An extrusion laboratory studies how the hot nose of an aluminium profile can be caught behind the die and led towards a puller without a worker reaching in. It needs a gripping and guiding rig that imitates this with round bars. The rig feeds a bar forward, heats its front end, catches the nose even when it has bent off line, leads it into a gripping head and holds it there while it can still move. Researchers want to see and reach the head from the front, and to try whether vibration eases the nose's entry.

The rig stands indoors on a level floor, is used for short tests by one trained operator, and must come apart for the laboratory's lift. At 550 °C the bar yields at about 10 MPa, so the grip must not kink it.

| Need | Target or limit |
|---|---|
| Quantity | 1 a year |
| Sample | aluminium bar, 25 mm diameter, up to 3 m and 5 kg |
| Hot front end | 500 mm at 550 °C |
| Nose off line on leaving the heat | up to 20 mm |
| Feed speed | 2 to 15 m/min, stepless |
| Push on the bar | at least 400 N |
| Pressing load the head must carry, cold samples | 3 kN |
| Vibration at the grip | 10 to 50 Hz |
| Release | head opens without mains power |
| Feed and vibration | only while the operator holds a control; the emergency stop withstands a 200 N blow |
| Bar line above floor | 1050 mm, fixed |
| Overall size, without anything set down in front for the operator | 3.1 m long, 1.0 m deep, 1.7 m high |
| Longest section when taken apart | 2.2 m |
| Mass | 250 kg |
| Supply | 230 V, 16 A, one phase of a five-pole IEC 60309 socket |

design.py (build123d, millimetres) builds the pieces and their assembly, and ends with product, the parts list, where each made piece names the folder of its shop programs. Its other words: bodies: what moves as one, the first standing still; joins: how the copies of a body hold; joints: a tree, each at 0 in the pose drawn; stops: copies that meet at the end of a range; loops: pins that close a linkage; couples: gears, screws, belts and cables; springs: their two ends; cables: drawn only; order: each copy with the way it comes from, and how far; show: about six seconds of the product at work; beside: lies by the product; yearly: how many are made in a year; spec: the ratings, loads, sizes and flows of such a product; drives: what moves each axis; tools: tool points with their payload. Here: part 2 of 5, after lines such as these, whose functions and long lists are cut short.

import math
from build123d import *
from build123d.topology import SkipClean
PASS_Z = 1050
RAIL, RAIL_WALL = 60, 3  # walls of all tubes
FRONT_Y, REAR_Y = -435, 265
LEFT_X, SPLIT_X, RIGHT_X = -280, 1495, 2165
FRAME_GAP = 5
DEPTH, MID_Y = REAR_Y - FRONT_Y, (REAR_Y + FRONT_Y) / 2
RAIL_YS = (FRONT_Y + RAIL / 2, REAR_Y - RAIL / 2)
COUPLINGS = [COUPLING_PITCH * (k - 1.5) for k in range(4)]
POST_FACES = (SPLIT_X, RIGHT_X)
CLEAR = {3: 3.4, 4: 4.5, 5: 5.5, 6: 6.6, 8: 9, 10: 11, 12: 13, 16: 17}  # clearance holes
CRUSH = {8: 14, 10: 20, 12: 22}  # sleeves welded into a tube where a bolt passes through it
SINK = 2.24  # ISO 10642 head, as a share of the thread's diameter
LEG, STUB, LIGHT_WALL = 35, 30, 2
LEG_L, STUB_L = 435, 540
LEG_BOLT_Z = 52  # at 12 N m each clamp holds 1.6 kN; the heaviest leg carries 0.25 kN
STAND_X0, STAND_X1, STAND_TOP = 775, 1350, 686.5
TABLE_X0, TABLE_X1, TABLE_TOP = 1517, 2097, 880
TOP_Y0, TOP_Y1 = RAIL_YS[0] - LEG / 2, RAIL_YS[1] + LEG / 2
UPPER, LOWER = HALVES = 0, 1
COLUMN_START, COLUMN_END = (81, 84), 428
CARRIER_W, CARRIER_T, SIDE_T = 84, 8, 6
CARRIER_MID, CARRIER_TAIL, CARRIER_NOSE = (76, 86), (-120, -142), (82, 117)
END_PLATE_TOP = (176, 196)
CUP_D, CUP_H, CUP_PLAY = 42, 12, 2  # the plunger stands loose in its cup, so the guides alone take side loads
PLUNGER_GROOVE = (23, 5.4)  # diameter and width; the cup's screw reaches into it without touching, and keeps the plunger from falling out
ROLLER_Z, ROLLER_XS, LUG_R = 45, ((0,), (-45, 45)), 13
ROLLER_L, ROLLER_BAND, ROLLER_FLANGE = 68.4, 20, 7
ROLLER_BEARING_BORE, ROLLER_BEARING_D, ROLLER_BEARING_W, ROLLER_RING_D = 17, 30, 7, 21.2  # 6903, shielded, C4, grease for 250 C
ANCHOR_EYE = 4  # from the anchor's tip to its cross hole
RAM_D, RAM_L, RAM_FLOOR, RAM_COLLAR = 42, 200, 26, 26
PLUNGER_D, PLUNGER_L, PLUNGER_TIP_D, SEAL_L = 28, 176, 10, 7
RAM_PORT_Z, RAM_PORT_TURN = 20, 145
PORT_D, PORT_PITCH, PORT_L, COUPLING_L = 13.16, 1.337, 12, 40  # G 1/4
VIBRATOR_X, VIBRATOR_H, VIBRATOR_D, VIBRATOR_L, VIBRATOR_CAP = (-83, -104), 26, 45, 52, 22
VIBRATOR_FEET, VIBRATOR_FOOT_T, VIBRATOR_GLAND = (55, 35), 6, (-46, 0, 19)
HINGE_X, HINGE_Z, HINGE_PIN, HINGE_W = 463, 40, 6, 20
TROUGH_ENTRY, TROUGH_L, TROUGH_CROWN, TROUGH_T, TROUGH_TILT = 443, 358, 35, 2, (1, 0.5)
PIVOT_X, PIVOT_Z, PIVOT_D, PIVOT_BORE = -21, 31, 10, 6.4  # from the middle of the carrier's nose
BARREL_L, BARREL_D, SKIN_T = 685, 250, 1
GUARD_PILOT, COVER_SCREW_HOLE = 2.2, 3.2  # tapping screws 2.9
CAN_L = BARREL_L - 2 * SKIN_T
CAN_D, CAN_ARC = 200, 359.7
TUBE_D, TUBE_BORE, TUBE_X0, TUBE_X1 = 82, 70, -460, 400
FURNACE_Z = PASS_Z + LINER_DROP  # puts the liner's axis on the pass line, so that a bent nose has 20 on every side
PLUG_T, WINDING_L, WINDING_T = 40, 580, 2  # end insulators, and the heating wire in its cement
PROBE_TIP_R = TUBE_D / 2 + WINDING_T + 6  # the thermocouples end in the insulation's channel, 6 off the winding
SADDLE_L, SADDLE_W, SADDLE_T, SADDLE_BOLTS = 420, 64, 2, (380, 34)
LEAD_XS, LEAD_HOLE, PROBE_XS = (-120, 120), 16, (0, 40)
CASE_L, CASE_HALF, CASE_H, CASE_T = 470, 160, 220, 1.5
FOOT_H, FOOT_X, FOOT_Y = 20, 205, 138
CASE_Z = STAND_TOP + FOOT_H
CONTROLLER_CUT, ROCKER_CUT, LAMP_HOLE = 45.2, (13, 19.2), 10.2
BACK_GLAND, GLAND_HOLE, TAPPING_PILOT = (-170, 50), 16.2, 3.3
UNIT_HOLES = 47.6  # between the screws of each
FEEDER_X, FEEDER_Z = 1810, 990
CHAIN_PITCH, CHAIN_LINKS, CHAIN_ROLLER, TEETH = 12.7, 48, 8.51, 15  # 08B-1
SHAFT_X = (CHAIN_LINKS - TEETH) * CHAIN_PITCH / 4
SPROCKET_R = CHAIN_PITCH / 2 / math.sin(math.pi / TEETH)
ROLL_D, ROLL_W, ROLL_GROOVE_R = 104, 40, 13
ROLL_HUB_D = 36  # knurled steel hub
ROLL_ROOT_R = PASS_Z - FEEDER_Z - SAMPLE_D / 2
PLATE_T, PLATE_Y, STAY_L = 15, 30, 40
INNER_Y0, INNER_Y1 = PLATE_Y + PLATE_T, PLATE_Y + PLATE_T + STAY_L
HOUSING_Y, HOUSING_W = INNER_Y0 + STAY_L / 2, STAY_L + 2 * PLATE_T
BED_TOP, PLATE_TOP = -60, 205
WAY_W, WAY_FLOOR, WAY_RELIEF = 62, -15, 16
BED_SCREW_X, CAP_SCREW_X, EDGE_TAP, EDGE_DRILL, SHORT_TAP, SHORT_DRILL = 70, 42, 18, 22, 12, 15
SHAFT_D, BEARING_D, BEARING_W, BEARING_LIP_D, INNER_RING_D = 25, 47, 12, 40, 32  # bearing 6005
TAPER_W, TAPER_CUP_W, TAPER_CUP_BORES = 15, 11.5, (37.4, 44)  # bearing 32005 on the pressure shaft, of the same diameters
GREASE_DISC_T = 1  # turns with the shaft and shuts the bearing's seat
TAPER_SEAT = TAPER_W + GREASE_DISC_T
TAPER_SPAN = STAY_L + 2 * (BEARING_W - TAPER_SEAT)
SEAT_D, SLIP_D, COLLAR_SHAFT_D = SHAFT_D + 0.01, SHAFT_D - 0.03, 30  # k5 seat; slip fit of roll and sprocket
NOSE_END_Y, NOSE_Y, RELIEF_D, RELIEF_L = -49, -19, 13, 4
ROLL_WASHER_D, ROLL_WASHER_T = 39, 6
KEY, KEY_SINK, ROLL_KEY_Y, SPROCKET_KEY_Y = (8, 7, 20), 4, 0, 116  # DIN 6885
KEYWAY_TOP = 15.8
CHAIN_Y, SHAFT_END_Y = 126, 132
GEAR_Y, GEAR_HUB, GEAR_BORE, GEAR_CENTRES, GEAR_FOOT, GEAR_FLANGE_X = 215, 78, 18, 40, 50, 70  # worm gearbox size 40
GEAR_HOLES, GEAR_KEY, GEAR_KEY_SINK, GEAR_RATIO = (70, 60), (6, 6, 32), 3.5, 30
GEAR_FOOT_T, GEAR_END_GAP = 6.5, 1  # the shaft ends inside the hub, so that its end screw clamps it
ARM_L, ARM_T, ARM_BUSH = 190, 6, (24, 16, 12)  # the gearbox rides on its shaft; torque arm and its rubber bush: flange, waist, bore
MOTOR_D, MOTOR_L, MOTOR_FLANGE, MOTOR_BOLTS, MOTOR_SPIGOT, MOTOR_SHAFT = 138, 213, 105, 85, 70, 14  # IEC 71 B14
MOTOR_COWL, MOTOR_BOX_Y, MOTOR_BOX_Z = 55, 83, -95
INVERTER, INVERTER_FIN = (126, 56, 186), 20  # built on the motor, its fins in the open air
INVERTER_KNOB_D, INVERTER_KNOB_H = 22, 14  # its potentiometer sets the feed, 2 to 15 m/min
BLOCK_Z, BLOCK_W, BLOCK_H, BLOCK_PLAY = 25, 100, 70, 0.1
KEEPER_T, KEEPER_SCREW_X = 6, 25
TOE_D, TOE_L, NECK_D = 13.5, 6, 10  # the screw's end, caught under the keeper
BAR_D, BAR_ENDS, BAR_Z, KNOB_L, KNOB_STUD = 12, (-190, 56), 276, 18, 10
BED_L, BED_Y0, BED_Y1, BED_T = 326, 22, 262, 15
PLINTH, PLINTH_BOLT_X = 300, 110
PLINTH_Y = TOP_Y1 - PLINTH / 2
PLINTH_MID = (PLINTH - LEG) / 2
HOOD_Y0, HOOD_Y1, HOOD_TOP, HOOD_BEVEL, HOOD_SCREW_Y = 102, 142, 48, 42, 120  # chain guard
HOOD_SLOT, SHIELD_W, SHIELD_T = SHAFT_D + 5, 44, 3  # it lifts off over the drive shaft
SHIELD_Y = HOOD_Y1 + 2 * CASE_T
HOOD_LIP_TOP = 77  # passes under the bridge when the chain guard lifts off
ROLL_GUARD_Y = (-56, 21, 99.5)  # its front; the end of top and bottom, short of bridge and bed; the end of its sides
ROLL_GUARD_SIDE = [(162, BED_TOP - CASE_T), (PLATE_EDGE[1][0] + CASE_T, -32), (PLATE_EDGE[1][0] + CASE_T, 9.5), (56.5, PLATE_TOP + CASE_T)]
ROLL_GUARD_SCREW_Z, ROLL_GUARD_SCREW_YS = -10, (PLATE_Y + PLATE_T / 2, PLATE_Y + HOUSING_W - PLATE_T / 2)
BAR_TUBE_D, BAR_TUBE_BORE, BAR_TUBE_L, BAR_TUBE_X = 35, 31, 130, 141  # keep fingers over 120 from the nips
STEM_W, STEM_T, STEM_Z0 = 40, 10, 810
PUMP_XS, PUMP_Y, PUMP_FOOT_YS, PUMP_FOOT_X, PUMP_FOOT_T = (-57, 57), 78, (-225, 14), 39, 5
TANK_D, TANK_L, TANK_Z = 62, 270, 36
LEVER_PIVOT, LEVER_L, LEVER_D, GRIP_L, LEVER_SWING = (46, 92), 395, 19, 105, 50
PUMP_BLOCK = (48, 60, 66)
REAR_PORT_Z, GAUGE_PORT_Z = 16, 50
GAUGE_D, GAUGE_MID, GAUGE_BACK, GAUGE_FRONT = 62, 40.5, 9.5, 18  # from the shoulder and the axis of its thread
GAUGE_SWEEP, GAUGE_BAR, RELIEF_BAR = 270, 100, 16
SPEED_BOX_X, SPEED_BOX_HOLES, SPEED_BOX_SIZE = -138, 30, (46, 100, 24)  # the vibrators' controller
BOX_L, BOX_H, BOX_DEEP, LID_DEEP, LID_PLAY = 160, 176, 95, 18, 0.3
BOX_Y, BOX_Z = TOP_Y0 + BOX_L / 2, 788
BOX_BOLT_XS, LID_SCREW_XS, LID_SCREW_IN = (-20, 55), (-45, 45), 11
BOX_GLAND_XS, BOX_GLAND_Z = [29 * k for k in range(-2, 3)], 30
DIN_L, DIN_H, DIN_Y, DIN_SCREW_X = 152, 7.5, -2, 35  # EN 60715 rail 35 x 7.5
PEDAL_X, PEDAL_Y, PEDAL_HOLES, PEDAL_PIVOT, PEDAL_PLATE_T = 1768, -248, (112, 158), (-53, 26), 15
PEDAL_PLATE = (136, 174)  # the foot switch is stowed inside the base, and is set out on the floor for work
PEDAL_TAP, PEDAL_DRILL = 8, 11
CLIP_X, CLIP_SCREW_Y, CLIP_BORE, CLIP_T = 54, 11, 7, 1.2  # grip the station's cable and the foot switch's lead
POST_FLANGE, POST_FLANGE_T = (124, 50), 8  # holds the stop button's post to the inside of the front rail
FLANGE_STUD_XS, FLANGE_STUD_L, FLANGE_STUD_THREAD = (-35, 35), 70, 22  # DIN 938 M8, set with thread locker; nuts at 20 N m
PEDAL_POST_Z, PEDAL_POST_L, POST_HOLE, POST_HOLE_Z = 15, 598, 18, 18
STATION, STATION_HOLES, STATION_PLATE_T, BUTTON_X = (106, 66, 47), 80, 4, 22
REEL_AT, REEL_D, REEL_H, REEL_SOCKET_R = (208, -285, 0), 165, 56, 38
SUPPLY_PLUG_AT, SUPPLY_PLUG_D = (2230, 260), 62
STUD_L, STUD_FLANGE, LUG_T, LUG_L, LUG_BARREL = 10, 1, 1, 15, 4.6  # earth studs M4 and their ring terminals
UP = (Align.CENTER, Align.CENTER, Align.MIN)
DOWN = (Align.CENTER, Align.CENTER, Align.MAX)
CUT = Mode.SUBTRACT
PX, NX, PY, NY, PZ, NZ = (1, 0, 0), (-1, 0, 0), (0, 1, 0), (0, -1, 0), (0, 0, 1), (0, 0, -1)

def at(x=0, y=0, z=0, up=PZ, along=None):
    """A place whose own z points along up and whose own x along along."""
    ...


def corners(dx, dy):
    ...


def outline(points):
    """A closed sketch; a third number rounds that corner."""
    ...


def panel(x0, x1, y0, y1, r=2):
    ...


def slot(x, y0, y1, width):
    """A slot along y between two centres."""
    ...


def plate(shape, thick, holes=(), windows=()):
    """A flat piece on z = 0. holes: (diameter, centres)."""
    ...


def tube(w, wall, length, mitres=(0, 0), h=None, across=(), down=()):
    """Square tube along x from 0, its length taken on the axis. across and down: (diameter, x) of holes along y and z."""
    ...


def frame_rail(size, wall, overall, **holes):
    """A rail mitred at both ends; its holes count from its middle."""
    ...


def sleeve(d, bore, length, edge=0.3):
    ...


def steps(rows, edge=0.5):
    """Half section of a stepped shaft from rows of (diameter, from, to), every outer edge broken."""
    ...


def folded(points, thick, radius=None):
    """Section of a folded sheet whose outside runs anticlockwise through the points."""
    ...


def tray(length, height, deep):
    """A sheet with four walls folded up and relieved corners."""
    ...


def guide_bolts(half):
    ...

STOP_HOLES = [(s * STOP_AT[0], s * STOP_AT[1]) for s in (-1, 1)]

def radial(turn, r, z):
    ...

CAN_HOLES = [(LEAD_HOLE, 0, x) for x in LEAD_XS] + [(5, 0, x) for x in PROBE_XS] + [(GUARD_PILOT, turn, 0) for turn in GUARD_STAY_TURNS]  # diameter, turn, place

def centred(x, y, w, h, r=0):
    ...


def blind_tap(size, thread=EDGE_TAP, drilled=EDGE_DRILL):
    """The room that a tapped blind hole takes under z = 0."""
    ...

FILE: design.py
def make_slide_block():
    """The shaft's axis is z; +y is up."""
    with BuildPart() as block:
        Box(BLOCK_W, BLOCK_H, STAY_L - 2 * BLOCK_PLAY)
        Box(WAY_W - 2 * BLOCK_PLAY, BLOCK_H, STAY_L + 2 * BEARING_W)
        with Locations(*[at(z=s * (STAY_L / 2 + BEARING_W), up=(0, 0, s)) for s in (-1, 1)]):
            CounterBoreHole(BEARING_LIP_D / 2, BEARING_D / 2, TAPER_SEAT)
        with Locations(at(y=BLOCK_H / 2, up=PY)):
            Hole(TOE_D / 2, TOE_L)
            with Locations((-KEEPER_SCREW_X, 0), (KEEPER_SCREW_X, 0)):
                add(blind_tap(6, SHORT_TAP, SHORT_DRILL), mode=CUT)
    return block.part


def make_keeper():
    return plate(centred(0, 0, 70, 30, 3), KEEPER_T, [(CLEAR[6], [(-KEEPER_SCREW_X, 0), (KEEPER_SCREW_X, 0)])], [slot(0, 0, 30, NECK_D + 0.4)])


NOSE = [(16, NOSE_END_Y, NOSE_Y - RELIEF_L), (RELIEF_D, NOSE_Y - RELIEF_L, NOSE_Y), (SLIP_D, NOSE_Y, INNER_Y0 - BEARING_W)]
JOURNALS = [(SEAT_D, INNER_Y0 - BEARING_W, INNER_Y0), (COLLAR_SHAFT_D, INNER_Y0, INNER_Y1), (SEAT_D, INNER_Y1, INNER_Y1 + BEARING_W)]
PRESSURE_SEAT = (SEAT_D, INNER_Y0 - BEARING_W, INNER_Y1 + BEARING_W)
ROLL_KEYWAY = (KEY, SHAFT_D / 2 - KEY_SINK, ROLL_KEY_Y)  # the key, its floor from the axis, its middle
SPROCKET_KEYWAY = (KEY, SHAFT_D / 2 - KEY_SINK, SPROCKET_KEY_Y)
GEAR_KEYWAY = (GEAR_KEY, GEAR_BORE / 2 - GEAR_KEY_SINK, GEAR_Y)
TAIL_END = at(z=GEAR_Y + GEAR_HUB / 2 - GEAR_END_GAP)


def shaft(rows, keyways):
    """Its z is the rig's y; the keyways face +x."""
    with BuildPart() as piece:
        revolve(steps(rows), Axis.Z)
        for (wide, high, long), floor, middle in keyways:
            extrude(Plane.YZ.offset(floor) * slot(0, middle - (long - wide) / 2, middle + (long - wide) / 2, wide), high, dir=PX, mode=CUT)
    return piece.part


def make_drive_shaft():
    hub = GEAR_Y - GEAR_HUB / 2
    tail = [(SLIP_D, INNER_Y1 + BEARING_W, hub), (GEAR_BORE - 0.03, hub, TAIL_END.position.Z)]
    with BuildPart() as piece:
        add(shaft(NOSE + JOURNALS + tail, [ROLL_KEYWAY, SPROCKET_KEYWAY, GEAR_KEYWAY]))
        with Locations(TAIL_END):
            add(blind_tap(8), mode=CUT)
    return piece.part


def make_driven_shaft():
    return shaft(NOSE + JOURNALS + [(SLIP_D, INNER_Y1 + BEARING_W, SHAFT_END_Y)], [ROLL_KEYWAY, SPROCKET_KEYWAY])


def make_pressure_shaft():
    end = PRESSURE_SEAT[2]
    return shaft(NOSE + [PRESSURE_SEAT, (COLLAR_SHAFT_D, end, end + 3)], [ROLL_KEYWAY])


def make_bearing_spacer():
    return sleeve(COLLAR_SHAFT_D + 1, SHAFT_D + 0.2, TAPER_SPAN)  # faced to leave the taper bearings 0.03 of end play


def make_grease_disc():
    return sleeve(BEARING_D - 0.8, SHAFT_D + 0.2, GREASE_DISC_T, 0)


def make_roll_spacer():
    return sleeve(COLLAR_SHAFT_D + 1, SHAFT_D + 0.2, INNER_Y0 - BEARING_W - ROLL_W / 2)


def make_feed_roll():
    with BuildPart() as roll:
        Cylinder(ROLL_D / 2, ROLL_W)
        Torus(ROLL_ROOT_R + ROLL_GROOVE_R, ROLL_GROOVE_R, mode=CUT)  # groove for the sample
        Hole(ROLL_HUB_D / 2)
        for side in (0, -1):
            chamfer(roll.edges().group_by(Axis.Z)[side].sort_by(SortBy.RADIUS)[-1], 2)
            chamfer(roll.edges().group_by(Axis.Z)[side].sort_by(SortBy.RADIUS)[0], 0.5)
    return roll.part


def make_roll_hub():
    with BuildPart() as hub:
        Cylinder(ROLL_HUB_D / 2 + 0.05, ROLL_W)
        chamfer(hub.edges().filter_by(GeomType.CIRCLE), 0.5)
        Hole(SHAFT_D / 2)
        Box(KEYWAY_TOP, KEY[0], ROLL_W, align=(Align.MIN, Align.CENTER, Align.CENTER), mode=CUT)
    return hub.part


def make_roll_washer():
    return sleeve(ROLL_WASHER_D, CLEAR[16], ROLL_WASHER_T, 0)


BED_SCREWS = [(x, HOUSING_Y + y) for x, y in corners(2 * BED_SCREW_X, HOUSING_W - PLATE_T)]
ARM_EYE = (ARM_L - SHAFT_X, GEAR_Y)
PLINTH_SCREWS = [(s * PLINTH_MID, PLINTH_Y) for s in (-1, 1)]
BED_TAPS = [at(s * BED_L / 2, HOOD_SCREW_Y, BED_T / 2, (s, 0, 0)) for s in (-1, 1)]
TABLE_BOLTS = [(s * PLINTH_BOLT_X, PLINTH_Y + PLINTH_MID) for s in (-1, 1)]
BED_THREADS = [*PLINTH_SCREWS, *TABLE_BOLTS, ARM_EYE]


def make_feeder_bed():
    with BuildPart() as bed:
        add(plate(panel(-BED_L / 2, BED_L / 2, BED_Y0, BED_Y1, 6), BED_T, [(8, BED_THREADS)]))
        with Locations(*[at(x, y, 0, NZ) for x, y in BED_SCREWS]):
            CounterSinkHole(CLEAR[8] / 2, SINK * 8 / 2, counter_sink_angle=90)
        with Locations(*BED_TAPS):
            add(blind_tap(6, SHORT_TAP, SHORT_DRILL), mode=CUT)
    return bed.part


def make_torque_arm():
    """Under the gearbox's foot; a tongue reaches forward to carry the slot shield."""
    front, tongue = SHIELD_Y - GEAR_Y, SHIELD_W / 2 + 3
    shape = outline([(-50, -36, 4), (-tongue, front, 2), (tongue, front, 2), (50, -36, 20), (ARM_L + 18, -16, 12), (ARM_L + 18, 16, 12), (50, 36, 20), (-50, 36, 4)])
    return plate(shape, ARM_T, [(6, corners(*GEAR_HOLES)), (ARM_BUSH[1], [(ARM_L, 0)])])


def make_plinth_rail():
    return frame_rail(LEG, LIGHT_WALL, PLINTH, down=[(CRUSH[8], s * PLINTH_BOLT_X) for s in (-1, 1)])


def make_plinth_side():
    return frame_rail(LEG, LIGHT_WALL, PLINTH, down=[(CRUSH[8], 0)])


CHAIN_GUARD_SIDE = [(BED_L / 2 + CASE_T, BED_TOP - BED_T), (BED_L / 2 + CASE_T, HOOD_TOP - HOOD_BEVEL), (BED_L / 2 + CASE_T - HOOD_BEVEL, HOOD_TOP)]
CHAIN_GUARD_POINTS = CHAIN_GUARD_SIDE + [(-x, z) for x, z in CHAIN_GUARD_SIDE[::-1]]


def make_chain_guard():
    with BuildPart() as guard:
        extrude(Plane.XZ.offset(-HOOD_Y0) * folded(CHAIN_GUARD_POINTS, CASE_T), HOOD_Y1 - HOOD_Y0, dir=PY)
        with Locations(at(0, HOOD_SCREW_Y, BED_TOP - BED_T / 2, PX)):
            Hole(CLEAR[6] / 2)
    return guard.part


def make_chain_guard_back():
    shape = outline([(x, z, 2 * CASE_T) if z > BED_TOP else (x, BED_TOP + 0.5) for x, z in CHAIN_GUARD_POINTS])
    return plate(shape, CASE_T, windows=[slot(-SHAFT_X, BED_TOP, 0, HOOD_SLOT)])


def make_chain_guard_front():
    """Shuts off the chain from the slide block's way, which lies open when the block is up."""
    return plate(panel(-BLOCK_W / 2, BLOCK_W / 2, BED_TOP + 0.5, HOOD_TOP - CASE_T, 0), CASE_T)


def make_chain_guard_lip():
    """Shuts the slide block's way from behind, between the chain guard and the raised block."""
    return plate(panel(-BLOCK_W / 2, BLOCK_W / 2, HOOD_TOP, HOOD_LIP_TOP, 0), CASE_T)


def roll_guard_outline():
    return outline([(*p, 2 * CASE_T) for p in ROLL_GUARD_SIDE + [(-x, z) for x, z in ROLL_GUARD_SIDE[::-1]]])


def make_roll_guard():
    """Slides over both feeder plates from the front."""
    front, middle, rear = ROLL_GUARD_Y
    with BuildSketch() as room:
        add(roll_guard_outline())
        offset(amount=-CASE_T)
    with BuildSketch() as section:
        add(roll_guard_outline())
        add(room.sketch, mode=CUT)
    with BuildPart() as guard:
        extrude(Plane.XZ.offset(-front) * section.sketch, rear - front, dir=PY)
        for z in (BED_TOP, PLATE_TOP):
            extrude(Plane.XZ.offset(-middle) * panel(-200, 200, z - 2, z + 2, 0), rear - middle, dir=PY, mode=CUT)
        with Locations(*[at(0, y, ROLL_GUARD_SCREW_Z, PX) for y in ROLL_GUARD_SCREW_YS]):
            Hole(CLEAR[6] / 2)
        with Locations(at(0, 0, PASS_Z - FEEDER_Z, PX)):
            Hole(BAR_TUBE_D / 2)
    return guard.part


def make_roll_guard_front():
    return plate(roll_guard_outline(), CASE_T)


def make_roll_guard_tube():
    return sleeve(BAR_TUBE_D, BAR_TUBE_BORE, BAR_TUBE_L)


def make_slot_shield():
    """Stands on the torque arm behind the guard's slot."""
    return plate(panel(-SHIELD_W / 2, SHIELD_W / 2, -GEAR_FOOT, -4, 0), SHIELD_T, [(HOOD_SLOT, [(0, 0)])])


# ================================================================ Control box and pedal stand

BOX_BOLT_Y = TABLE_TOP - LEG / 2 - BOX_Z
LID_Z = BOX_DEEP + 2 * CASE_T
LID_SCREW_Z = LID_Z - LID_SCREW_IN
LID_L, LID_H = BOX_L + 2 * (CASE_T + LID_PLAY), BOX_H + 2 * CASE_T + LID_PLAY


def make_control_box():
    with BuildPart() as box:
        add(tray(BOX_L, BOX_H, BOX_DEEP))
        for size, centres in ((8, [(x, BOX_BOLT_Y) for x in BOX_BOLT_XS]), (4, [(-DIN_SCREW_X, DIN_Y), (DIN_SCREW_X, DIN_Y)])):
            with Locations(*centres):
                Hole(CLEAR[size] / 2)
        with Locations(*[at(x, -BOX_H / 2, BOX_GLAND_Z, PY) for x in BOX_GLAND_XS]):
            Cylinder(GLAND_HOLE / 2, 6, mode=CUT)
        with Locations(*[at(x, 0, LID_SCREW_Z, PY) for x in LID_SCREW_XS]):
            Hole(TAPPING_PILOT / 2)
    return box.part


def make_control_box_lid():
    with BuildPart() as lid:
        add(tray(LID_L, LID_H, LID_DEEP))
        with Locations(*[at(x, 0, LID_SCREW_IN, PY) for x in LID_SCREW_XS]):
            Hole(CLEAR[4] / 2)
    return lid.part


PEDAL_TAPS = corners(*PEDAL_HOLES)
FLANGE_TAPS = [(8, [(x, 0) for x in FLANGE_STUD_XS]), (4, [(-CLIP_X, CLIP_SCREW_Y), (CLIP_X, CLIP_SCREW_Y)])]


def make_pedal_plate():
    with BuildPart() as foot:
        extrude(centred(0, 0, *PEDAL_PLATE, 10), PEDAL_PLATE_T, dir=PZ)
        with Locations(*[(x, y, PEDAL_PLATE_T) for x, y in PEDAL_TAPS]):
            add(blind_tap(4, PEDAL_TAP, PEDAL_DRILL), mode=CUT)
    return foot.part


def make_post_flange():
    return plate(centred(0, 0, *POST_FLANGE, 4), POST_FLANGE_T, FLANGE_TAPS)


def make_pedal_post():
    return tube(STUB, LIGHT_WALL, PEDAL_POST_L, down=[(POST_HOLE, POST_HOLE_Z)])  # cable holes


def make_station_plate():
    return plate(centred(0, 0, 100, 50, 4), STATION_PLATE_T, [(CLEAR[4], [(-STATION_HOLES / 2, 0), (STATION_HOLES / 2, 0)]), (POST_HOLE + 6, [(0, 0)])])


# ================================================================ Standard parts

FLATS = {4: 7, 5: 8, 6: 10, 8: 13, 10: 16, 12: 18, 16: 24}
HEAD_H = {5: 3.5, 6: 4, 8: 5.3, 10: 6.4, 12: 7.5, 16: 10}
NUT_H = {4: 3.2, 5: 4.7, 6: 5.2, 8: 6.8, 10: 8.4, 12: 10.8, 16: 14.8}
SOCKET = {4: 3, 5: 4, 6: 5, 8: 6, 10: 8, 12: 10}
WASHERS = {5: (10, 5.3, 1), 6: (12, 6.4, 1.6), 10: (20, 10.5, 2), 12: (24, 13, 2.5)}
LARGE_WASHERS = {8: (23, 8.4, 4), 12: (37, 13, 3)}
METAL_NUT_H = {4: 4.2, 5: 5.1, 10: 10, 12: 13.3}


def hexagon(flats, high, edge=True):
    with BuildPart() as piece:
        with BuildSketch():
            RegularPolygon(flats / 2, 6, major_radius=False)
        extrude(amount=high)
        if edge:
            r, c = flats / 2, 0.08 * flats
            revolve(Plane.XZ * outline([(0, 0), (r + 2 * c, 0), (r + 2 * c, high - 1.3 * c), (r - 0.1, high), (0, high)]), Axis.Z, mode=Mode.INTERSECT)
    return piece.part


def make_hex_bolt(d, length):
    with BuildPart() as bolt:
        add(hexagon(FLATS[d], HEAD_H[d]))
        Cylinder(d / 2, length, align=DOWN)
        chamfer(bolt.edges().group_by(Axis.Z)[0], 0.6)
    return bolt.part


def make_spring_anchor(length):
    with BuildPart() as anchor:
        add(make_hex_bolt(8, length))
        with Locations((-4.5, 0, -length), (4.5, 0, -length)):
            Box(6, 10, 2 * ANCHOR_EYE, align=UP, mode=CUT)
        with Locations(at(z=ANCHOR_EYE - length, up=PX)):
            Hole(1.5)
    return anchor.part


def make_cap_screw(d, length):
    with BuildPart() as screw:
        Cylinder((FLATS[d] + 0.5 * (d == 5)) / 2, d, align=UP)
        Cylinder(d / 2, length, align=DOWN)
        chamfer(screw.edges().group_by(Axis.Z)[0] + screw.edges().group_by(Axis.Z)[-1], 0.08 * d)
        with Locations((0, 0, 0.45 * d)):
            add(hexagon(SOCKET[d], d, False), mode=CUT)
    return screw.part


def make_countersunk_screw(d, length):
    with BuildPart() as screw:
        Cone(d / 2, SINK * d / 2, 0.62 * d, align=DOWN)
        Cylinder(d / 2, length, align=DOWN)
        with Locations((0, 0, -0.44 * d)):
            add(hexagon(d / 2 + 1, d, False), mode=CUT)
    return screw.part


def make_set_screw(d, length):
    with BuildPart() as screw:
        Cylinder(d / 2, length, align=DOWN)
        chamfer(screw.edges().group_by(Axis.Z)[0], 0.6)
        with Locations((0, 0, -0.6 * d)):
            add(hexagon(d / 2, d, False), mode=CUT)
    return screw.part


def make_tapping_screw(d, length=9.5):
    with BuildPart() as screw:
        revolve(Plane.XZ * outline([(0, -length), (0.1 * d, -length), (d / 2, 0.8 * d - length), (d / 2, 0), (0.95 * d, 0), (0.95 * d, 0.83 * d, 0.4 * d), (0, 0.83 * d)]), Axis.Z)
        with Locations(Pos(0, 0, 0.83 * d), Pos(0, 0, 0.83 * d) * Rot(0, 0, 90)):
            Box(d, 0.2 * d, 0.9 * d, mode=CUT)
    return screw.part


def make_nut(d, locking=False):
    with BuildPart() as nut:
        add(hexagon(FLATS[d], NUT_H[d]))
        if locking:
            with Locations((0, 0, NUT_H[d])):
                Cone(0.47 * FLATS[d], 0.4 * FLATS[d], 0.3 * d, align=UP)
        Hole(d / 2)
    return nut.part


def make_metal_lock_nut(d):
    high = METAL_NUT_H[d]
    with BuildPart() as nut:
        add(hexagon(FLATS[d], 0.75 * high))
        with Locations((0, 0, 0.75 * high)):
            Cone(0.47 * FLATS[d], 0.38 * FLATS[d], 0.25 * high, align=UP)
        Hole(d / 2)
    return nut.part


def make_washer(d):
    return sleeve(*WASHERS[d], 0)


def make_dome_nut():
    with BuildPart() as nut:
        add(hexagon(10, 4.8))
        Cylinder(4.75, 12, align=UP)
        fillet(nut.edges().group_by(Axis.Z)[-1], 4.5)
        Cylinder(3, 7.2, align=UP, mode=CUT)
    return nut.part


def make_clinch_nut():
    with BuildPart() as nut:
        Cylinder(5.5, 4, align=UP)
        Cylinder(8.7 / 2, 0.9, align=DOWN)
        Hole(3)
    return nut.part


def make_rod(d, length, align):
    with BuildPart() as rod:
        Cylinder(d / 2, length, align=align)
    return rod.part


def make_flange_stud():
    """Its metal end lies under z = 0."""
    with BuildPart() as stud:
        revolve(steps([(8, -POST_FLANGE_T, FLANGE_STUD_L)], 0.6), Axis.Z)
    return stud.part


SHOULDER_SCREWS = {6: (5, 9.5, 10, 4.5), 12: (10, 16.4, 18, 9)}  # thread and its length, head and its height


def make_shoulder_screw(d, length):
    """The shoulder stands on z = 0."""
    thread, tip, head, high = SHOULDER_SCREWS[d]
    with BuildPart() as screw:
        revolve(steps([(thread, -tip, 0), (d - 0.04, 0, length), (head, length, length + high)], 0.2), Axis.Z)
        with Locations((0, 0, length + 0.45 * high)):
            add(hexagon(d / 2, high, False), mode=CUT)
    return screw.part


def make_key(wide, high, long):
    with BuildPart() as key:
        with BuildSketch():
            SlotOverall(long, wide)
        extrude(amount=high)
        chamfer(key.edges().group_by(Axis.Z)[0] + key.edges().group_by(Axis.Z)[-1], 0.3)
    return key.part


def make_gland():
    with BuildPart() as gland:
        revolve(Plane.XZ * outline([(0, -8), (8, -8), (8, 5.5), (10.6, 5.5), (10.6, 19), (7.6, 25), (0, 25)]), Axis.Z)
        add(hexagon(19, 3.5, False))
        Hole(5.1)
    return gland.part


def make_ring_nut(d, flats, high):
    with BuildPart() as nut:
        add(hexagon(flats, high, False))
        Hole(d / 2)
    return nut.part


def make_large_washer(d):
    return sleeve(*LARGE_WASHERS[d], 0)


def make_inner_ring(d, bore, wide):
    return sleeve(d, bore, wide, 0)


def make_outer_ring(d, inner_ring, wide):
    return sleeve(d, inner_ring + 0.2, wide)


def make_taper_cup():
    """The outer ring; its back lies on z = 0."""
    with BuildPart() as cup:
        add(sleeve(BEARING_D, TAPER_CUP_BORES[0], TAPER_CUP_W))
        Cone(TAPER_CUP_BORES[0] / 2, TAPER_CUP_BORES[1] / 2, TAPER_CUP_W, align=UP, mode=CUT)
    return cup.part


def make_taper_cone():
    small, large = (d / 2 - 0.04 for d in TAPER_CUP_BORES)
    with BuildPart() as cone:
        Cone(small, large, TAPER_CUP_W, align=UP)
        Cylinder(18, TAPER_W, align=UP)
        Hole(SHAFT_D / 2)
    return cone.part


ARM_BUSH_H = 2 * (-GEAR_FOOT - BED_TOP) - ARM_T


def make_arm_bush():
    """One from each side of the arm; the steel sleeve sets how far the bolt squeezes them."""
    flange, waist, bore = ARM_BUSH
    with BuildPart() as bush:
        revolve(steps([(waist, 0, ARM_T / 2), (flange, ARM_T / 2, ARM_BUSH_H / 2)]), Axis.Z)
        Hole(bore / 2)
    return bush.part


def make_rubber_foot():
    with BuildPart() as foot:
        Cylinder(12.5, FOOT_H, align=DOWN)
        with Locations((0, 0, 0), (0, 0, -FOOT_H)):
            Cylinder(11, 4, mode=CUT)
    return foot.part


def make_foot_stud():
    with BuildPart() as stud:
        revolve(steps([(22, -2, 0), (6, 0, 18)], 0.3), Axis.Z)
    return stud.part


def make_grommet(hole, wall):
    with BuildPart() as grommet:
        revolve(steps([(hole + 3, -wall - 1.5, -wall), (hole, -wall, 0), (hole + 3, 0, 1.5)]), Axis.Z)
        Hole(hole / 2 - 1.5)
    return grommet.part


def make_cable_clip():
    """The cable runs along x."""
    r = CLIP_BORE / 2 + CLIP_T
    with BuildPart() as clip:
        add(plate(panel(-5, 5, 0, CLIP_SCREW_Y + 5, 0), 2 * CLIP_T, [(CLEAR[4], [(0, CLIP_SCREW_Y)])]))
        with Locations(at(z=r + 0.1, up=PX)):
            Cylinder(r, 10)
            Hole(CLIP_BORE / 2)
    return clip.part


def make_weld_stud():
    with BuildPart() as stud:
        revolve(steps([(8.5, 0, STUD_FLANGE), (4, STUD_FLANGE, STUD_L)], 0.2), Axis.Z)
    return stud.part


def make_earth_lug():
    """The wire leaves along x."""
    with BuildPart() as lug:
        Cylinder(4, LUG_T, align=UP)
        Box(9, 4, LUG_T, align=(Align.MIN, Align.CENTER, Align.MIN))
        Hole(2.15)
        with Locations(at(LUG_L, 0, LUG_BARREL / 2 + 0.1, NX)):
            Cylinder(LUG_BARREL / 2, 8, align=UP)
            Cylinder(1.5, 6, align=UP, mode=CUT)
    return lug.part


def make_bar_knob():
    with BuildPart() as knob:
        revolve(steps([(15, 0, KNOB_L)], 1.5), Axis.Z)
        Cylinder(2.5, KNOB_STUD, align=DOWN)
    return knob.part


# ================================================================ Bought hydraulics and vibrators

RAM_PORT = at(RAM_D / 2 - 1.5, 0, RAM_PORT_Z, PX)


def make_ram_barrel():
    """Its base lies on z = 0 and its port faces +x."""
    with BuildPart() as barrel:
        revolve(steps([(RAM_D, 0, RAM_L - RAM_COLLAR), (RAM_D - 4, RAM_L - RAM_COLLAR, RAM_L)], 1), Axis.Z)
        with Locations((0, 0, RAM_FLOOR)):
            Cylinder(PLUNGER_D / 2 + 0.04, RAM_L, align=UP, mode=CUT)
            Cylinder(2, RAM_FLOOR - RAM_PORT_Z + 2, align=DOWN, mode=CUT)
        Cylinder(6, 15, align=UP, mode=CUT)
        with Locations(RAM_PORT):
            Cylinder(11, 3, align=UP, mode=CUT)
            Cylinder(PORT_D / 2, PORT_L, align=DOWN, mode=CUT)
            Cylinder(1.5, RAM_D / 2 - 1.5, align=DOWN, mode=CUT)
    return barrel.part


def make_ram_collar():
    return sleeve(RAM_D + 3, RAM_D - 4, RAM_COLLAR, 1)


def make_ram_plunger():
    neck, low, high = PLUNGER_GROOVE[0], (CUP_H - PLUNGER_GROOVE[1]) / 2, (CUP_H + PLUNGER_GROOVE[1]) / 2
    with BuildPart() as plunger:
        revolve(steps([(PLUNGER_D, 1, low), (neck, low, high), (PLUNGER_D, high, PLUNGER_L), (18, PLUNGER_L, PLUNGER_L + SEAL_L)], 0.3), Axis.Z)
        Cone(PLUNGER_TIP_D / 2, PLUNGER_D / 2 - 0.3, 1, align=UP)  # crowned, so that the carrier may tilt on it
    return plunger.part


def make_ram_seal():
    return sleeve(PLUNGER_D + 1.4, 18, SEAL_L, 0.8)


def make_hose_end():
    with BuildPart() as fitting:
        revolve(steps([(PORT_D, -PORT_L, 0), (14, 0, 14), (17, 14, COUPLING_L)], 0.3), Axis.Z)
        add(hexagon(19, 9))
        Hole(2.5)
        with Locations((0, 0, COUPLING_L)):
            Hole(6.6, 20)
    return fitting.part


def make_port_plug():
    with BuildPart() as plug:
        revolve(steps([(PORT_D, -PORT_L, 0), (18, 0, 3)], 0.3), Axis.Z)
        with Locations((0, 0, -3)):
            add(hexagon(6, 6, False), mode=CUT)
    return plug.part


VALVE_SEAT = at(PUMP_BLOCK[0] / 2, 42, TANK_Z, PX)
PUMP_PORTS = (at(-PUMP_BLOCK[0] / 2, 42, TANK_Z, NX), at(0, PUMP_BLOCK[1], REAR_PORT_Z, PY), at(0, PUMP_BLOCK[1], GAUGE_PORT_Z, PY))


def make_pump():
    """The feet stand on z = 0, and the tank runs from the valve block toward -y."""
    with BuildPart() as pump:
        with Locations(at(z=TANK_Z, up=NY)):
            Cylinder(TANK_D / 2, TANK_L, align=UP)
        fillet(pump.edges().group_by(Axis.Y)[0], 20)
        with Locations(at(0, 34 - TANK_L, TANK_Z, NY)):
            Cylinder(TANK_D / 2 + 1.5, 10, align=UP)  # rim of the end cap
        extrude(centred(0, PUMP_BLOCK[1] / 2, *PUMP_BLOCK[:2], 5), PUMP_BLOCK[2], dir=PZ)
        for y in PUMP_FOOT_YS:
            add(plate(centred(0, y, 2 * PUMP_FOOT_X + 20, 24, 4), PUMP_FOOT_T, [(CLEAR[6], [(-PUMP_FOOT_X, y), (PUMP_FOOT_X, y)])]))
        with Locations((0, PUMP_FOOT_YS[0], 0)):
            Box(54, 6, TANK_Z, align=UP)
        with Locations((0, 55 - TANK_L, TANK_Z)):
            Cylinder(10, TANK_D / 2 + 8, align=UP)  # filler cap
        with Locations((0, 16, PUMP_BLOCK[2])):
            Cylinder(12, 8, align=UP)  # piston and its gland
            Cylinder(6, 15, align=UP)
        extrude(Plane.YZ * slot(LEVER_PIVOT[0], PUMP_BLOCK[2], LEVER_PIVOT[1], 20), 6, both=True)
        with Locations(at(0, *LEVER_PIVOT, PX)):
            Cylinder(5.05, 20, mode=CUT)
        with Locations(VALVE_SEAT):
            Cylinder(4.05, 12, align=DOWN, mode=CUT)
        with Locations(*PUMP_PORTS):
            Cylinder(PORT_D / 2, PORT_L, align=DOWN, mode=CUT)
    return pump.part


DIAL = at(0, 5 - GAUGE_FRONT, GAUGE_MID, NY)


def make_gauge_stem():
    """The shoulder lies on z = 0, and the dial faces -y."""
    with BuildPart() as stem:
        Box(14, 14, GAUGE_MID, align=UP)
        with Locations(at(z=GAUGE_MID, up=NY)):
            Cylinder(GAUGE_D / 2 - 1, GAUGE_D, mode=CUT)
        Cylinder(PORT_D / 2, PORT_L - 1, align=DOWN)
        Cylinder(1.25, PORT_L, align=DOWN, mode=CUT)
    return stem.part


def make_gauge_case():
    with BuildPart() as case:
        with Locations(at(0, GAUGE_BACK, GAUGE_MID, NY)):
            Cylinder(GAUGE_D / 2 - 1, GAUGE_BACK + GAUGE_FRONT - 6, align=UP)
        with Locations(at(0, 6 - GAUGE_FRONT, GAUGE_MID, NY)):
            Cylinder(GAUGE_D / 2, 6, align=UP)
        with Locations(DIAL):
            Cylinder(GAUGE_D / 2 - 2.5, 5, align=UP, mode=CUT)
    return case.part


def make_gauge_dial():
    with BuildSketch() as ticks:  # one for every 5 bar
        with PolarLocations(GAUGE_D / 2 - 8, GAUGE_BAR // 5 + 1, 90 - GAUGE_SWEEP / 2, GAUGE_SWEEP, endpoint=True):
            Rectangle(4, 0.8)
    return plate(Circle(GAUGE_D / 2 - 2.6), 0.5, windows=[ticks.sketch])


def make_gauge_pointer():
    with BuildPart() as pointer:
        with BuildSketch():
            Circle(3)
            add(outline([(-1.5, -8), (1.5, -8), (0.3, 22), (-0.3, 22)]), rotation=GAUGE_SWEEP / 2)
        extrude(amount=0.5, dir=PZ)
    return pointer.part


def make_release_valve():
    with BuildPart() as valve:
        revolve(steps([(8, -11.9, 0.1), (12, 0.1, 12)]), Axis.Z)
        with Locations((0, 0, 12)):
            add(hexagon(24, 12))
    return valve.part


def make_pump_lever():
    """About its pivot."""
    swing = math.radians(LEVER_SWING)
    heel = (LEVER_PIVOT[1] - PUMP_BLOCK[2] - 11 * math.cos(swing)) / math.sin(swing)  # meets the valve block at the top of the stroke
    with BuildPart() as lever:
        extrude(Plane.YZ * outline([(heel, -11), (10, 16, 10), (-40, 16), (-75, 11), (-75, -11)]), 13, both=True)
        extrude(panel(-6.2, 6.2, -18, heel, 0), 20, both=True, mode=CUT)
        with Locations(at(up=PX)):
            Cylinder(5, 32)
        with Locations(at(y=-70, up=NY)):
            Cylinder(LEVER_D / 2, LEVER_L - 74, align=UP)
    return lever.part


def make_pump_grip():
    with BuildPart() as grip:
        revolve(steps([(26, 0, GRIP_L - 10), (29, GRIP_L - 10, GRIP_L)], 1.2), Axis.Z)
        Cylinder(LEVER_D / 2, GRIP_L - 4, align=UP, mode=CUT)
    return grip.part


def make_vibrator_housing():
    with BuildPart() as housing:
        add(plate(centred(0, 0, 67, 48, 4), VIBRATOR_FOOT_T, [(CLEAR[5], corners(*VIBRATOR_FEET))]))
        Box(36, 44, VIBRATOR_H, align=UP)
        Cylinder(17.5, 57, align=UP)  # terminal boss
        with Locations(at(*VIBRATOR_GLAND, PX)):
            Cylinder(5, 30, align=UP)
            with Locations((0, 0, 13)):
                Cylinder(8.5, 17, align=UP)
            Cylinder(3.2, 14, align=UP, mode=CUT)
        with Locations(at(z=VIBRATOR_H, up=PY)):
            Cylinder(VIBRATOR_D / 2, VIBRATOR_L)
            Cylinder(20, 36, mode=CUT)  # stator room
            Cylinder(8, VIBRATOR_L, mode=CUT)
    return housing.part


def make_vibrator_cap():
    with BuildPart() as cap:
        revolve(Plane.XZ * folded([(21, 0), (21, VIBRATOR_CAP - 5), (12, VIBRATOR_CAP), (0, VIBRATOR_CAP)], 1), Axis.Z)
    return cap.part


def make_vibrator_rotor():
    with BuildPart() as rotor:
        Cylinder(3, VIBRATOR_L + 28)
        Cylinder(10.7, 30)
        with Locations((0, 0, VIBRATOR_L / 2 + 6.2), (0, 0, -VIBRATOR_L / 2 - 6.2)):
            Cylinder(6, 12)
            Cylinder(18, 12, 180, align=(Align.CENTER, Align.MIN, Align.CENTER))  # unbalances
    return rotor.part

# ================================================================ Bought furnace parts


def make_work_tube():
    return sleeve(TUBE_D, TUBE_BORE, TUBE_X1 - TUBE_X0, 1)


def make_winding():
    return sleeve(TUBE_D + 2 * WINDING_T, TUBE_D, WINDING_L, 0)


FILL_D, FILL_L = CAN_D - 2 * SKIN_T - 0.4, CAN_L - 2 * PLUG_T


def make_insulation():
    with BuildPart() as fill:
        Cylinder(FILL_D / 2, FILL_L)
        Hole(TUBE_D / 2 + WINDING_T + 0.3)
        with Locations((TUBE_D / 2 + 4, 0)):
            Box(16, 10, FILL_L, mode=CUT)  # way for the winding's tails
        for d, turn, x in CAN_HOLES:
            with Locations(radial(turn, CAN_D / 2 - 8 if turn else 0, x)):  # the guard's screws only prick it
                Cylinder(max(d, COVER_SCREW_HOLE) / 2, CAN_D, align=UP, mode=CUT)
    return fill.part


def make_end_insulator():
    return sleeve(FILL_D, TUBE_D + 0.2, PLUG_T, 1)  # soft board, its bore rasped to suit the tube


def make_lead_bush():
    with BuildPart() as bush:
        revolve(steps([(LEAD_HOLE - 0.4, -4, SADDLE_T), (22, SADDLE_T, 24.8), (LEAD_HOLE - 0.4, 24.8, 26)]), Axis.Z)
        Hole(3)
    return bush.part


PROBE_THREAD = 8


def make_thermocouple():
    with BuildPart() as probe:
        revolve(steps([(6, -PROBE_THREAD, 22)], 0.3), Axis.Z)
        add(hexagon(10, 8))
    return probe.part


def make_probe_sheath():
    with BuildPart() as sheath:
        revolve(steps([(4, PROBE_TIP_R - (FURNACE_Z - CASE_Z - CASE_H), -PROBE_THREAD)], 0.3), Axis.Z)
    return sheath.part


def make_controller():
    with BuildPart() as case:
        Box(48, 48, 6, align=UP)
        chamfer(case.edges().group_by(Axis.Z)[-1], 1.5)
        with Locations((0, 5, 6)):
            Box(32, 26, 2, mode=CUT)
        with Locations((0, -16, 6)):
            with GridLocations(10, 0, 4, 1):
                Box(8, 5, 1.2)  # keys
        Box(44.6, 44.6, 84, align=DOWN)
        with Locations((0, 0, -84)):
            with GridLocations(34, 6.2, 2, 6):
                Box(8, 5, 8, mode=CUT)  # terminals
    return case.part


def make_controller_display():
    return plate(centred(0, 5, 32, 26), 1)


def make_controller_clip():
    return plate(centred(0, 0, 52, 52, 2), 10, windows=[centred(0, 0, 44.6, 44.6)])


def make_rocker_switch():
    wide, high = ROCKER_CUT
    with BuildPart() as switch:
        extrude(centred(0, 0, 15, 21, 1), 2, dir=PZ)
        Box(wide - 0.3, high - 0.3, 12.5, align=DOWN)
        extrude(Plane.YZ * outline([(-8, 2), (8, 2), (8, 5), (0, 2.6), (-8, 2.4)]), 5, both=True)
        for s in (-1, 1):  # snap wedges
            extrude(Plane.YZ * outline([(s * (high / 2 - 0.2), -CASE_T), (s * (high / 2 + 0.5), -CASE_T - 0.3), (s * (high / 2 - 0.2), -8)]), 3, both=True)
        with Locations((0, -5, -12.5), (0, 5, -12.5)):
            Box(4.8, 0.8, 7.5, align=DOWN)
    return switch.part


def make_heat_lamp():
    with BuildPart() as lamp:
        revolve(steps([(10, -30, 0), (12, 0, 1.8), (7, 1.8, 3.1)]), Axis.Z)
    return lamp.part


def make_floor_unit(long, wide, high, poles):
    """A potted unit on a base with two screw holes, and screw terminals along two edges."""
    with BuildPart() as unit:
        add(plate(centred(0, 0, 60, wide, 2), 3, [(CLEAR[4], [(-UNIT_HOLES / 2, 0), (UNIT_HOLES / 2, 0)])]))
        Box(long, wide, high, align=UP)
        with Locations((0, 0, high)):
            with GridLocations(long / poles, wide - 12, poles, 2):
                Hole(3, 5)
    return unit.part


# ================================================================ Bought feeder drive


def make_sprocket():
    r, seat = SPROCKET_R, 0.505 * CHAIN_ROLLER
    with BuildPart() as sprocket:
        revolve(Plane.XZ * outline([(0, -3.6), (27, -3.6), (33.1, -2), (33.1, 2), (27, 3.6), (22.5, 3.6), (22.5, 24.4), (0, 24.4)]), Axis.Z)
        with BuildSketch():
            with PolarLocations(r, TEETH):
                Circle(seat)
                add(outline([(-1.6, -4), (4, -6.2), (4, 6.2), (-1.6, 4)]))
        extrude(amount=3.6, both=True, mode=CUT)
        Hole(SHAFT_D / 2)
        Box(KEYWAY_TOP, KEY[0], 60, align=(Align.MIN, Align.CENTER, Align.CENTER), mode=CUT)
        with Locations(at(z=14, up=PX)):
            Cylinder(3, 30, align=UP, mode=CUT)  # set screw over the key
    return sprocket.part


def make_chain():
    wrapped = [Rot(0, 0, end) * at(SHAFT_X) * Rot(0, 0, k * 360 / TEETH) * at(SPROCKET_R) for end in (0, 180) for k in range(-4, 5)]
    with BuildPart() as chain:
        with BuildSketch(Plane.XY.offset(3.9), Plane.XY.offset(-7.2)):
            SlotCenterToCenter(2 * SHAFT_X, 2 * SPROCKET_R + 11.8)
            SlotCenterToCenter(2 * SHAFT_X, 2 * SPROCKET_R - 11.8, mode=CUT)
        extrude(amount=3.3)
        with Locations(*wrapped, *GridLocations(CHAIN_PITCH, 2 * SPROCKET_R, (CHAIN_LINKS - len(wrapped)) // 2, 2)):
            Cylinder(CHAIN_ROLLER / 2, 8)
            Cylinder(2.2, 17)
    return chain.part


MOTOR_TAPS = [Rot(0, 0, 45 + 90 * k) * at(MOTOR_BOLTS / 2) for k in range(4)]
WORM_R, WHEEL_R = 12, GEAR_CENTRES - 12.2


def make_gearbox():
    """The hollow shaft lies along y through the origin; the worm lies above it along x."""
    with BuildPart() as box:
        with Locations((0, 0, -GEAR_FOOT)):
            add(plate(centred(0, 0, 100, 71, 5), GEAR_FOOT_T, [(CLEAR[6], corners(*GEAR_HOLES))]))
        extrude(Plane.XZ * panel(-48, 48, -GEAR_FOOT, GEAR_CENTRES, 5), 21.5, both=True)
        with Locations(at(up=PY)):
            Cylinder(28, 73)
        with Locations(at(-50, 0, GEAR_CENTRES, PX)):
            Cylinder(24, 50 + GEAR_FLANGE_X, align=UP)
        with Locations(at(GEAR_FLANGE_X, 0, GEAR_CENTRES, PX)):
            Cylinder(MOTOR_FLANGE / 2, 7, align=DOWN)
            Cylinder(MOTOR_SPIGOT / 2 + 0.02, 3, align=DOWN, mode=CUT)
            Cylinder(WORM_R + 0.05, GEAR_FLANGE_X + 40, align=DOWN, mode=CUT)
            with PolarLocations(MOTOR_BOLTS / 2, 4, 45):
                Cylinder(CLEAR[6] / 2, 7, align=DOWN, mode=CUT)
        with Locations(at(up=PY)):
            Cylinder(15.05, GEAR_HUB, mode=CUT)
            Cylinder(WHEEL_R + 2, 22.2, mode=CUT)
    return box.part


def make_gearbox_wheel():
    with BuildPart() as wheel:
        Cylinder(15, GEAR_HUB)
        Cylinder(WHEEL_R, 22)
        Hole(GEAR_BORE / 2)
        Box(GEAR_BORE / 2 + 2.8, GEAR_KEY[0], GEAR_HUB, align=(Align.MIN, Align.CENTER, Align.CENTER), mode=CUT)
    return wheel.part


def make_gearbox_worm():
    """Along z from the motor's flange."""
    with BuildPart() as worm:
        revolve(steps([(2 * WORM_R, 3, GEAR_FLANGE_X + 39.9)]), Axis.Z)
        Cylinder(MOTOR_SHAFT / 2 + 0.01, 32, align=UP, mode=CUT)
        Box(5, 9.3, 32, align=(Align.CENTER, Align.MIN, Align.MIN), mode=CUT)
    return worm.part


def make_motor():
    """The flange's face lies on z = 0, the terminal box faces +y."""
    with BuildPart() as motor:
        with BuildSketch(Plane.XY.offset(-37)):
            Circle(0.44 * MOTOR_D)
            with PolarLocations(0.45 * MOTOR_D, 24):
                Rectangle(0.1 * MOTOR_D, 3)
        extrude(amount=37 + MOTOR_COWL - MOTOR_L)
        revolve(steps([(0.96 * MOTOR_D, -52, -30), (MOTOR_FLANGE, -30, 0), (MOTOR_SPIGOT, 0, 2.5)]), Axis.Z)
        with Locations(at(0, MOTOR_BOX_Y, MOTOR_BOX_Z, PY)):
            Box(94, 94, 30, align=DOWN)
        with Locations(*MOTOR_TAPS):
            Cylinder(3, 11, align=DOWN, mode=CUT)
        Hole(MOTOR_SHAFT / 2 + 0.05)
        with Locations((0, 0, -95)):
            Cylinder(33, 80.2, mode=CUT)  # the rotor's room
    return motor.part


INVERTER_ENTRY = at(-INVERTER[0] / 2 - 8, MOTOR_BOX_Y + INVERTER[1] / 2, MOTOR_BOX_Z, NX)


def make_inverter():
    """On the motor's terminal box, in the motor's axes; the fins stand upright and the cable enters from below."""
    high, deep, long = INVERTER
    with BuildPart() as inverter:
        extrude(Plane.XZ.offset(-MOTOR_BOX_Y) * centred(0, MOTOR_BOX_Z, high, long, 8), deep, dir=PY)
        with Locations(at(0, MOTOR_BOX_Y + deep, MOTOR_BOX_Z, PY)):
            with GridLocations(0, 14, 1, 12):
                Box(high - 16, 3, INVERTER_FIN, align=UP)
        with Locations(at(0, MOTOR_BOX_Y + deep / 2, MOTOR_BOX_Z - long / 2, NZ)):
            Cylinder(INVERTER_KNOB_D / 2, INVERTER_KNOB_H, align=UP)
        with Locations(INVERTER_ENTRY):
            Cylinder(10, 8, align=DOWN)
            Cylinder(5, 20, align=DOWN, mode=CUT)
    return inverter.part


def make_motor_cowl():
    with BuildPart() as cowl:
        revolve(Plane.XZ * folded([(0, -MOTOR_L), (MOTOR_D / 2, -MOTOR_L), (MOTOR_D / 2, MOTOR_COWL - MOTOR_L)], 1.5, 16), Axis.Z)
        with Locations((0, 0, -MOTOR_L)):
            with PolarLocations(34, 16):
                Box(28, 5, 6, mode=CUT)  # air grille
    return cowl.part


def make_motor_rotor():
    with BuildPart() as rotor:
        revolve(steps([(MOTOR_SHAFT, 14 - MOTOR_L, -135), (65, -135, -55), (MOTOR_SHAFT, -55, 30)]), Axis.Z)
        with Locations((0, 6, 16)):
            Box(5, 6, 20)  # key
        with Locations((0, 0, 30 - MOTOR_L)):
            with PolarLocations(27, 7):
                Box(46, 3, 22)  # fan
    return rotor.part


# ================================================================ Bought switchgear


def make_din_rail():
    half = [(13.5, 0), (13.5, DIN_H - 1), (17.5, DIN_H - 1), (17.5, DIN_H), (12.5, DIN_H), (12.5, 1)]
    with BuildPart() as rail:
        extrude(Plane.YZ * outline(half + [(-y, z) for y, z in half[::-1]]), DIN_L / 2, both=True)
        with Locations((-DIN_SCREW_X, 0), (DIN_SCREW_X, 0)):
            Hole(CLEAR[4] / 2)
    return rail.part


def make_din_unit(wide, high, deep, poles):
    """A unit that clips on the rail: shoulders with screw terminals, and a raised front."""
    with BuildPart() as unit:
        half = [(high / 2, 4), (high / 2, deep - 18), (high / 2 - 16, deep - 18), (high / 2 - 16, deep, 2)]
        extrude(Plane.YZ * outline(half + [(-p[0], *p[1:]) for p in half[::-1]]), wide / 2, both=True)
        claw = [(18, 4), (16.9, DIN_H - 1), (17.5, DIN_H - 1), (17.5, DIN_H)]
        extrude(Plane.YZ * outline(claw + [(-y, z) for y, z in claw[::-1]]), wide, both=True, mode=CUT)
        with Locations((0, 0, deep - 18)):
            with GridLocations(wide / poles, high - 16, poles, 2):
                Hole(2.2, 6)
    return unit.part


def make_speed_controller():
    with BuildPart() as box:
        extrude(centred(0, 0, *SPEED_BOX_SIZE[:2], 5), SPEED_BOX_SIZE[2], dir=PZ)
        with Locations((0, -25, SPEED_BOX_SIZE[2])):
            Cone(11, 9, 14, align=UP)  # frequency knob
        with Locations((-SPEED_BOX_HOLES / 2, 0), (SPEED_BOX_HOLES / 2, 0)):
            Cylinder(3, 12, align=UP, mode=CUT)
    return box.part


def make_foot_switch():
    """The foot comes from +y."""
    with BuildPart() as base:
        extrude(Plane.XZ * outline([(-66, 0), (66, 0), (62, 112, 16), (-62, 112, 16)]), 72, both=True)
        extrude(Plane.XZ.offset(69) * outline([(-63, 3), (63, 3), (59, 109, 13), (-59, 109, 13)]), 150, dir=PY, mode=CUT)
        add(plate(centred(0, 0, 132, 170, 6), 3, [(CLEAR[4], corners(*PEDAL_HOLES))]))
        Box(82, 112, 22, align=UP)
        with Locations((0, PEDAL_PIVOT[0], 0)):
            Box(84.6, 7, 29, align=UP)
        with Locations(at(0, *PEDAL_PIVOT, PX)):
            Cylinder(2, 89)
        with Locations(at(-30, -56, 11, NY)):
            Cylinder(6.5, 22, align=UP)
            Cylinder(3.8, 22, align=UP, mode=CUT)  # cable entry
    return base.part


def make_pedal():
    with BuildPart() as pedal:
        extrude(Pos(0, 0, 19) * centred(0, 0, 90, 120, 5), 14, dir=PZ)
        with Locations((0, -2.5, 19)):
            Box(85, 120, 11, align=UP, mode=CUT)
        with Locations((0, 15, 33)):
            with GridLocations(0, 10, 1, 7):
                Box(76, 2.5, 2)  # tread
        with Locations(at(0, *PEDAL_PIVOT, PX)):
            Cylinder(2.1, 92, mode=CUT)
    return pedal.part


def station_shell(z0, z1, room0, room1):
    with BuildPart() as shell:
        extrude(Pos(0, 0, z0) * centred(0, 0, *STATION[:2], 8), z1 - z0, dir=PZ)
        extrude(Pos(0, 0, room0) * centred(0, 0, STATION[0] - 6, STATION[1] - 6, 5), room1 - room0, dir=PZ, mode=CUT)
    return shell.part


def make_station_base():
    with BuildPart() as base:
        add(station_shell(0, 26, 11, 26))
        Cylinder(POST_HOLE / 2 + 2.7, STATION_PLATE_T + 3, align=DOWN)  # lines the plate's cable hole
        Hole(POST_HOLE / 2)
        with Locations((-STATION_HOLES / 2, 0), (STATION_HOLES / 2, 0)):
            Cylinder(2, 10, align=UP, mode=CUT)
    return base.part


def make_station_lid():
    with BuildPart() as lid:
        add(station_shell(26, STATION[2], 26, STATION[2] - 3))
        fillet(lid.edges().group_by(Axis.Z)[-1], 4)
        with Locations((-BUTTON_X, 0, STATION[2]), (BUTTON_X, 0, STATION[2])):
            Cylinder(14, 4, align=UP)
            Box(22, 36, 30, align=DOWN)  # contact blocks
        with Locations((-BUTTON_X, 0, STATION[2] + 4), (BUTTON_X, 0, STATION[2] + 4)):
            Hole(9.1, 13)
    return lid.part


def make_stop_button():
    with BuildPart() as button:
        revolve(Plane.XZ * outline([(0, -8), (9, -8), (9, 10), (15, 14), (15, 26, 5), (0, 26)]), Axis.Z)
    return button.part


def make_selector():
    with BuildPart() as knob:
        revolve(steps([(18, -12.9, 0.1), (23, 0.1, 8)]), Axis.Z)
        extrude(Pos(0, 0, 1) * centred(0, 0, 8, 26, 3), 21, dir=PZ)
    return knob.part


def make_cable_reel():
    with BuildPart() as reel:
        Cylinder(REEL_D / 2, REEL_H, align=UP)
        fillet(reel.edges().filter_by(GeomType.CIRCLE), 12)
        with Locations((0, 0, REEL_H)):
            with PolarLocations(REEL_SOCKET_R, 4):
                Hole(18.6, 17)  # CEE 7/5 sockets
    return reel.part


def make_reel_hub():
    with BuildPart() as hub:
        Cylinder(15, 5, align=UP)
        with PolarLocations(0, 2, 45, 180):
            Box(110, 12, 3, align=UP)
    return hub.part


def make_mains_plug():
    with BuildPart() as plug:
        revolve(Plane.XZ * outline([(0, -17), (18.6, -17), (18.6, 6), (9, 24), (6, 38), (0, 38)]), Axis.Z)
    return plug.part


def make_supply_plug():
    with BuildPart() as plug:  # IEC 60309, 16 A, five poles
        revolve(steps([(56, -12, 25), (SUPPLY_PLUG_D, 25, 62)], 2), Axis.Z)
        with Locations((0, 0, 25)):
            Cylinder(25, 37, align=DOWN, mode=CUT)
            with PolarLocations(13.25, 5):
                Cylinder(2.5, 35, align=DOWN)
    return plug.part


def make_supply_plug_grip():
    with BuildPart() as grip:
        revolve(Plane.XZ * outline([(0, 62), (25, 62), (22, 96), (13, 104), (13, 114), (0, 114)]), Axis.Z)
    return grip.part


# ================================================================ Where each copy goes

FRONT, RIGHT, REAR, LEFT = range(4)
BOTH, OUTWARD = (-1, 1), (1, -1)


def upright(x, y, z):
    return at(x, y, z, PX, PZ)


def frame(x0, x1, y0, y1, size, top):
    """The four rails of a mitred frame: front, right, rear, left."""
    a, b, c, d = x0 + size / 2, x1 - size / 2, y0 + size / 2, y1 - size / 2
    return [at(x, y, top - size / 2, along=way) for x, y, way in ((a, c, PX), (b, c, PY), (b, d, NX), (a, d, NY))]


def cheeks(place, inner, thick, half=UPPER):
    """Two upright plates, the front one first."""
    return [place * at(y=y, up=NY) for y in (-inner, inner + thick)][::OUTWARD[half]]


def level(half, start, thick):
    """A plate that lies the same way up in both halves of the head."""
    return at(z=PASS_Z + (start, -start - thick)[half])


def on(places, *spots):
    return [place * spot for place in places for spot in spots]


BASE = frame(LEFT_X, SPLIT_X, FRONT_Y, REAR_Y, RAIL, RAIL)
TABLE_BASE = frame(SPLIT_X + FRAME_GAP, RIGHT_X, FRONT_Y, REAR_Y, RAIL, RAIL)
STAND = frame(STAND_X0, STAND_X1, TOP_Y0, TOP_Y1, LEG, STAND_TOP)
TABLE = frame(TABLE_X0, TABLE_X1, TOP_Y0, TOP_Y1, LEG, TABLE_TOP)
PLINTH_FRAME = frame(FEEDER_X - PLINTH / 2, FEEDER_X + PLINTH / 2, TOP_Y1 - PLINTH, TOP_Y1, LEG, TABLE_TOP + LEG)
LEGS = [(x, y, top - LEG - LEG_L, way) for x0, x1, top in ((STAND_X0, STAND_X1, STAND_TOP), (TABLE_X0, TABLE_X1, TABLE_TOP))
        for y, way in zip(RAIL_YS, (NY, PY)) for x in (x0 + LEG / 2, x1 - LEG / 2)]
LEG_CLAMPS = [at(x, y, z + LEG_BOLT_Z, way) for x, y, z, way in LEGS]
SPLIT = [at(SPLIT_X, MID_Y + y, RAIL / 2, PX) for y in COUPLINGS]

HEAD = [at(z=PASS_Z), at(z=PASS_Z, up=NZ)]
AXLES = [HEAD[h] * at(x, 0, ROLLER_Z, PY) for h in HALVES for x in ROLLER_XS[h]]
ROLLER_BEARINGS = on(AXLES, *[at(z=s * (ROLLER_L / 2 - ROLLER_BEARING_W), up=(0, 0, s)) for s in BOTH])
SLIDERS = [at(z=PASS_Z + OUTWARD[h] * z, up=PY) for h in HALVES for z in guide_bolts(h)]
END_PLATES = [HEAD[h] * at(z=END_PLATE_TOP[h], along=NX) for h in HALVES]
CAPS = on(HEAD, at(z=COLUMN_END))
STOP_RODS = [[at(x, y, PASS_Z, (0, 0, s)) for x, y in STOP_HOLES] for s in OUTWARD]
REARWARD = [HEAD[UPPER], HEAD[LOWER] * Rot(0, 0, 180)]
RAMS = [Rot(0, 0, RAM_PORT_TURN) * cap * at(up=NZ) for cap in CAPS]
VIBRATORS = [HEAD[h] * at(VIBRATOR_X[h], 0, CARRIER_MID[h] + CARRIER_T / 2) for h in HALVES]
SHOES = [HEAD[h] * at(CARRIER_NOSE[h], 0, CARRIER_MID[h]) for h in HALVES]
PIVOTS = [at(CARRIER_NOSE[h] + PIVOT_X, 0, PASS_Z + OUTWARD[h] * (CARRIER_MID[h] + PIVOT_Z), NY) for h in HALVES]
TROUGHS = [HEAD[h] * at(TROUGH_ENTRY, 0, TROUGH_CROWN) * Rot(0, TROUGH_TILT[h], 0) for h in HALVES]
HINGES = [at(HINGE_X, HINGE_W / 2, PASS_Z + s * HINGE_Z, NY) for s in OUTWARD]

GUIDES = [at(x + STEM_T / 2, 0, PASS_Z) for x in POST_FACES]
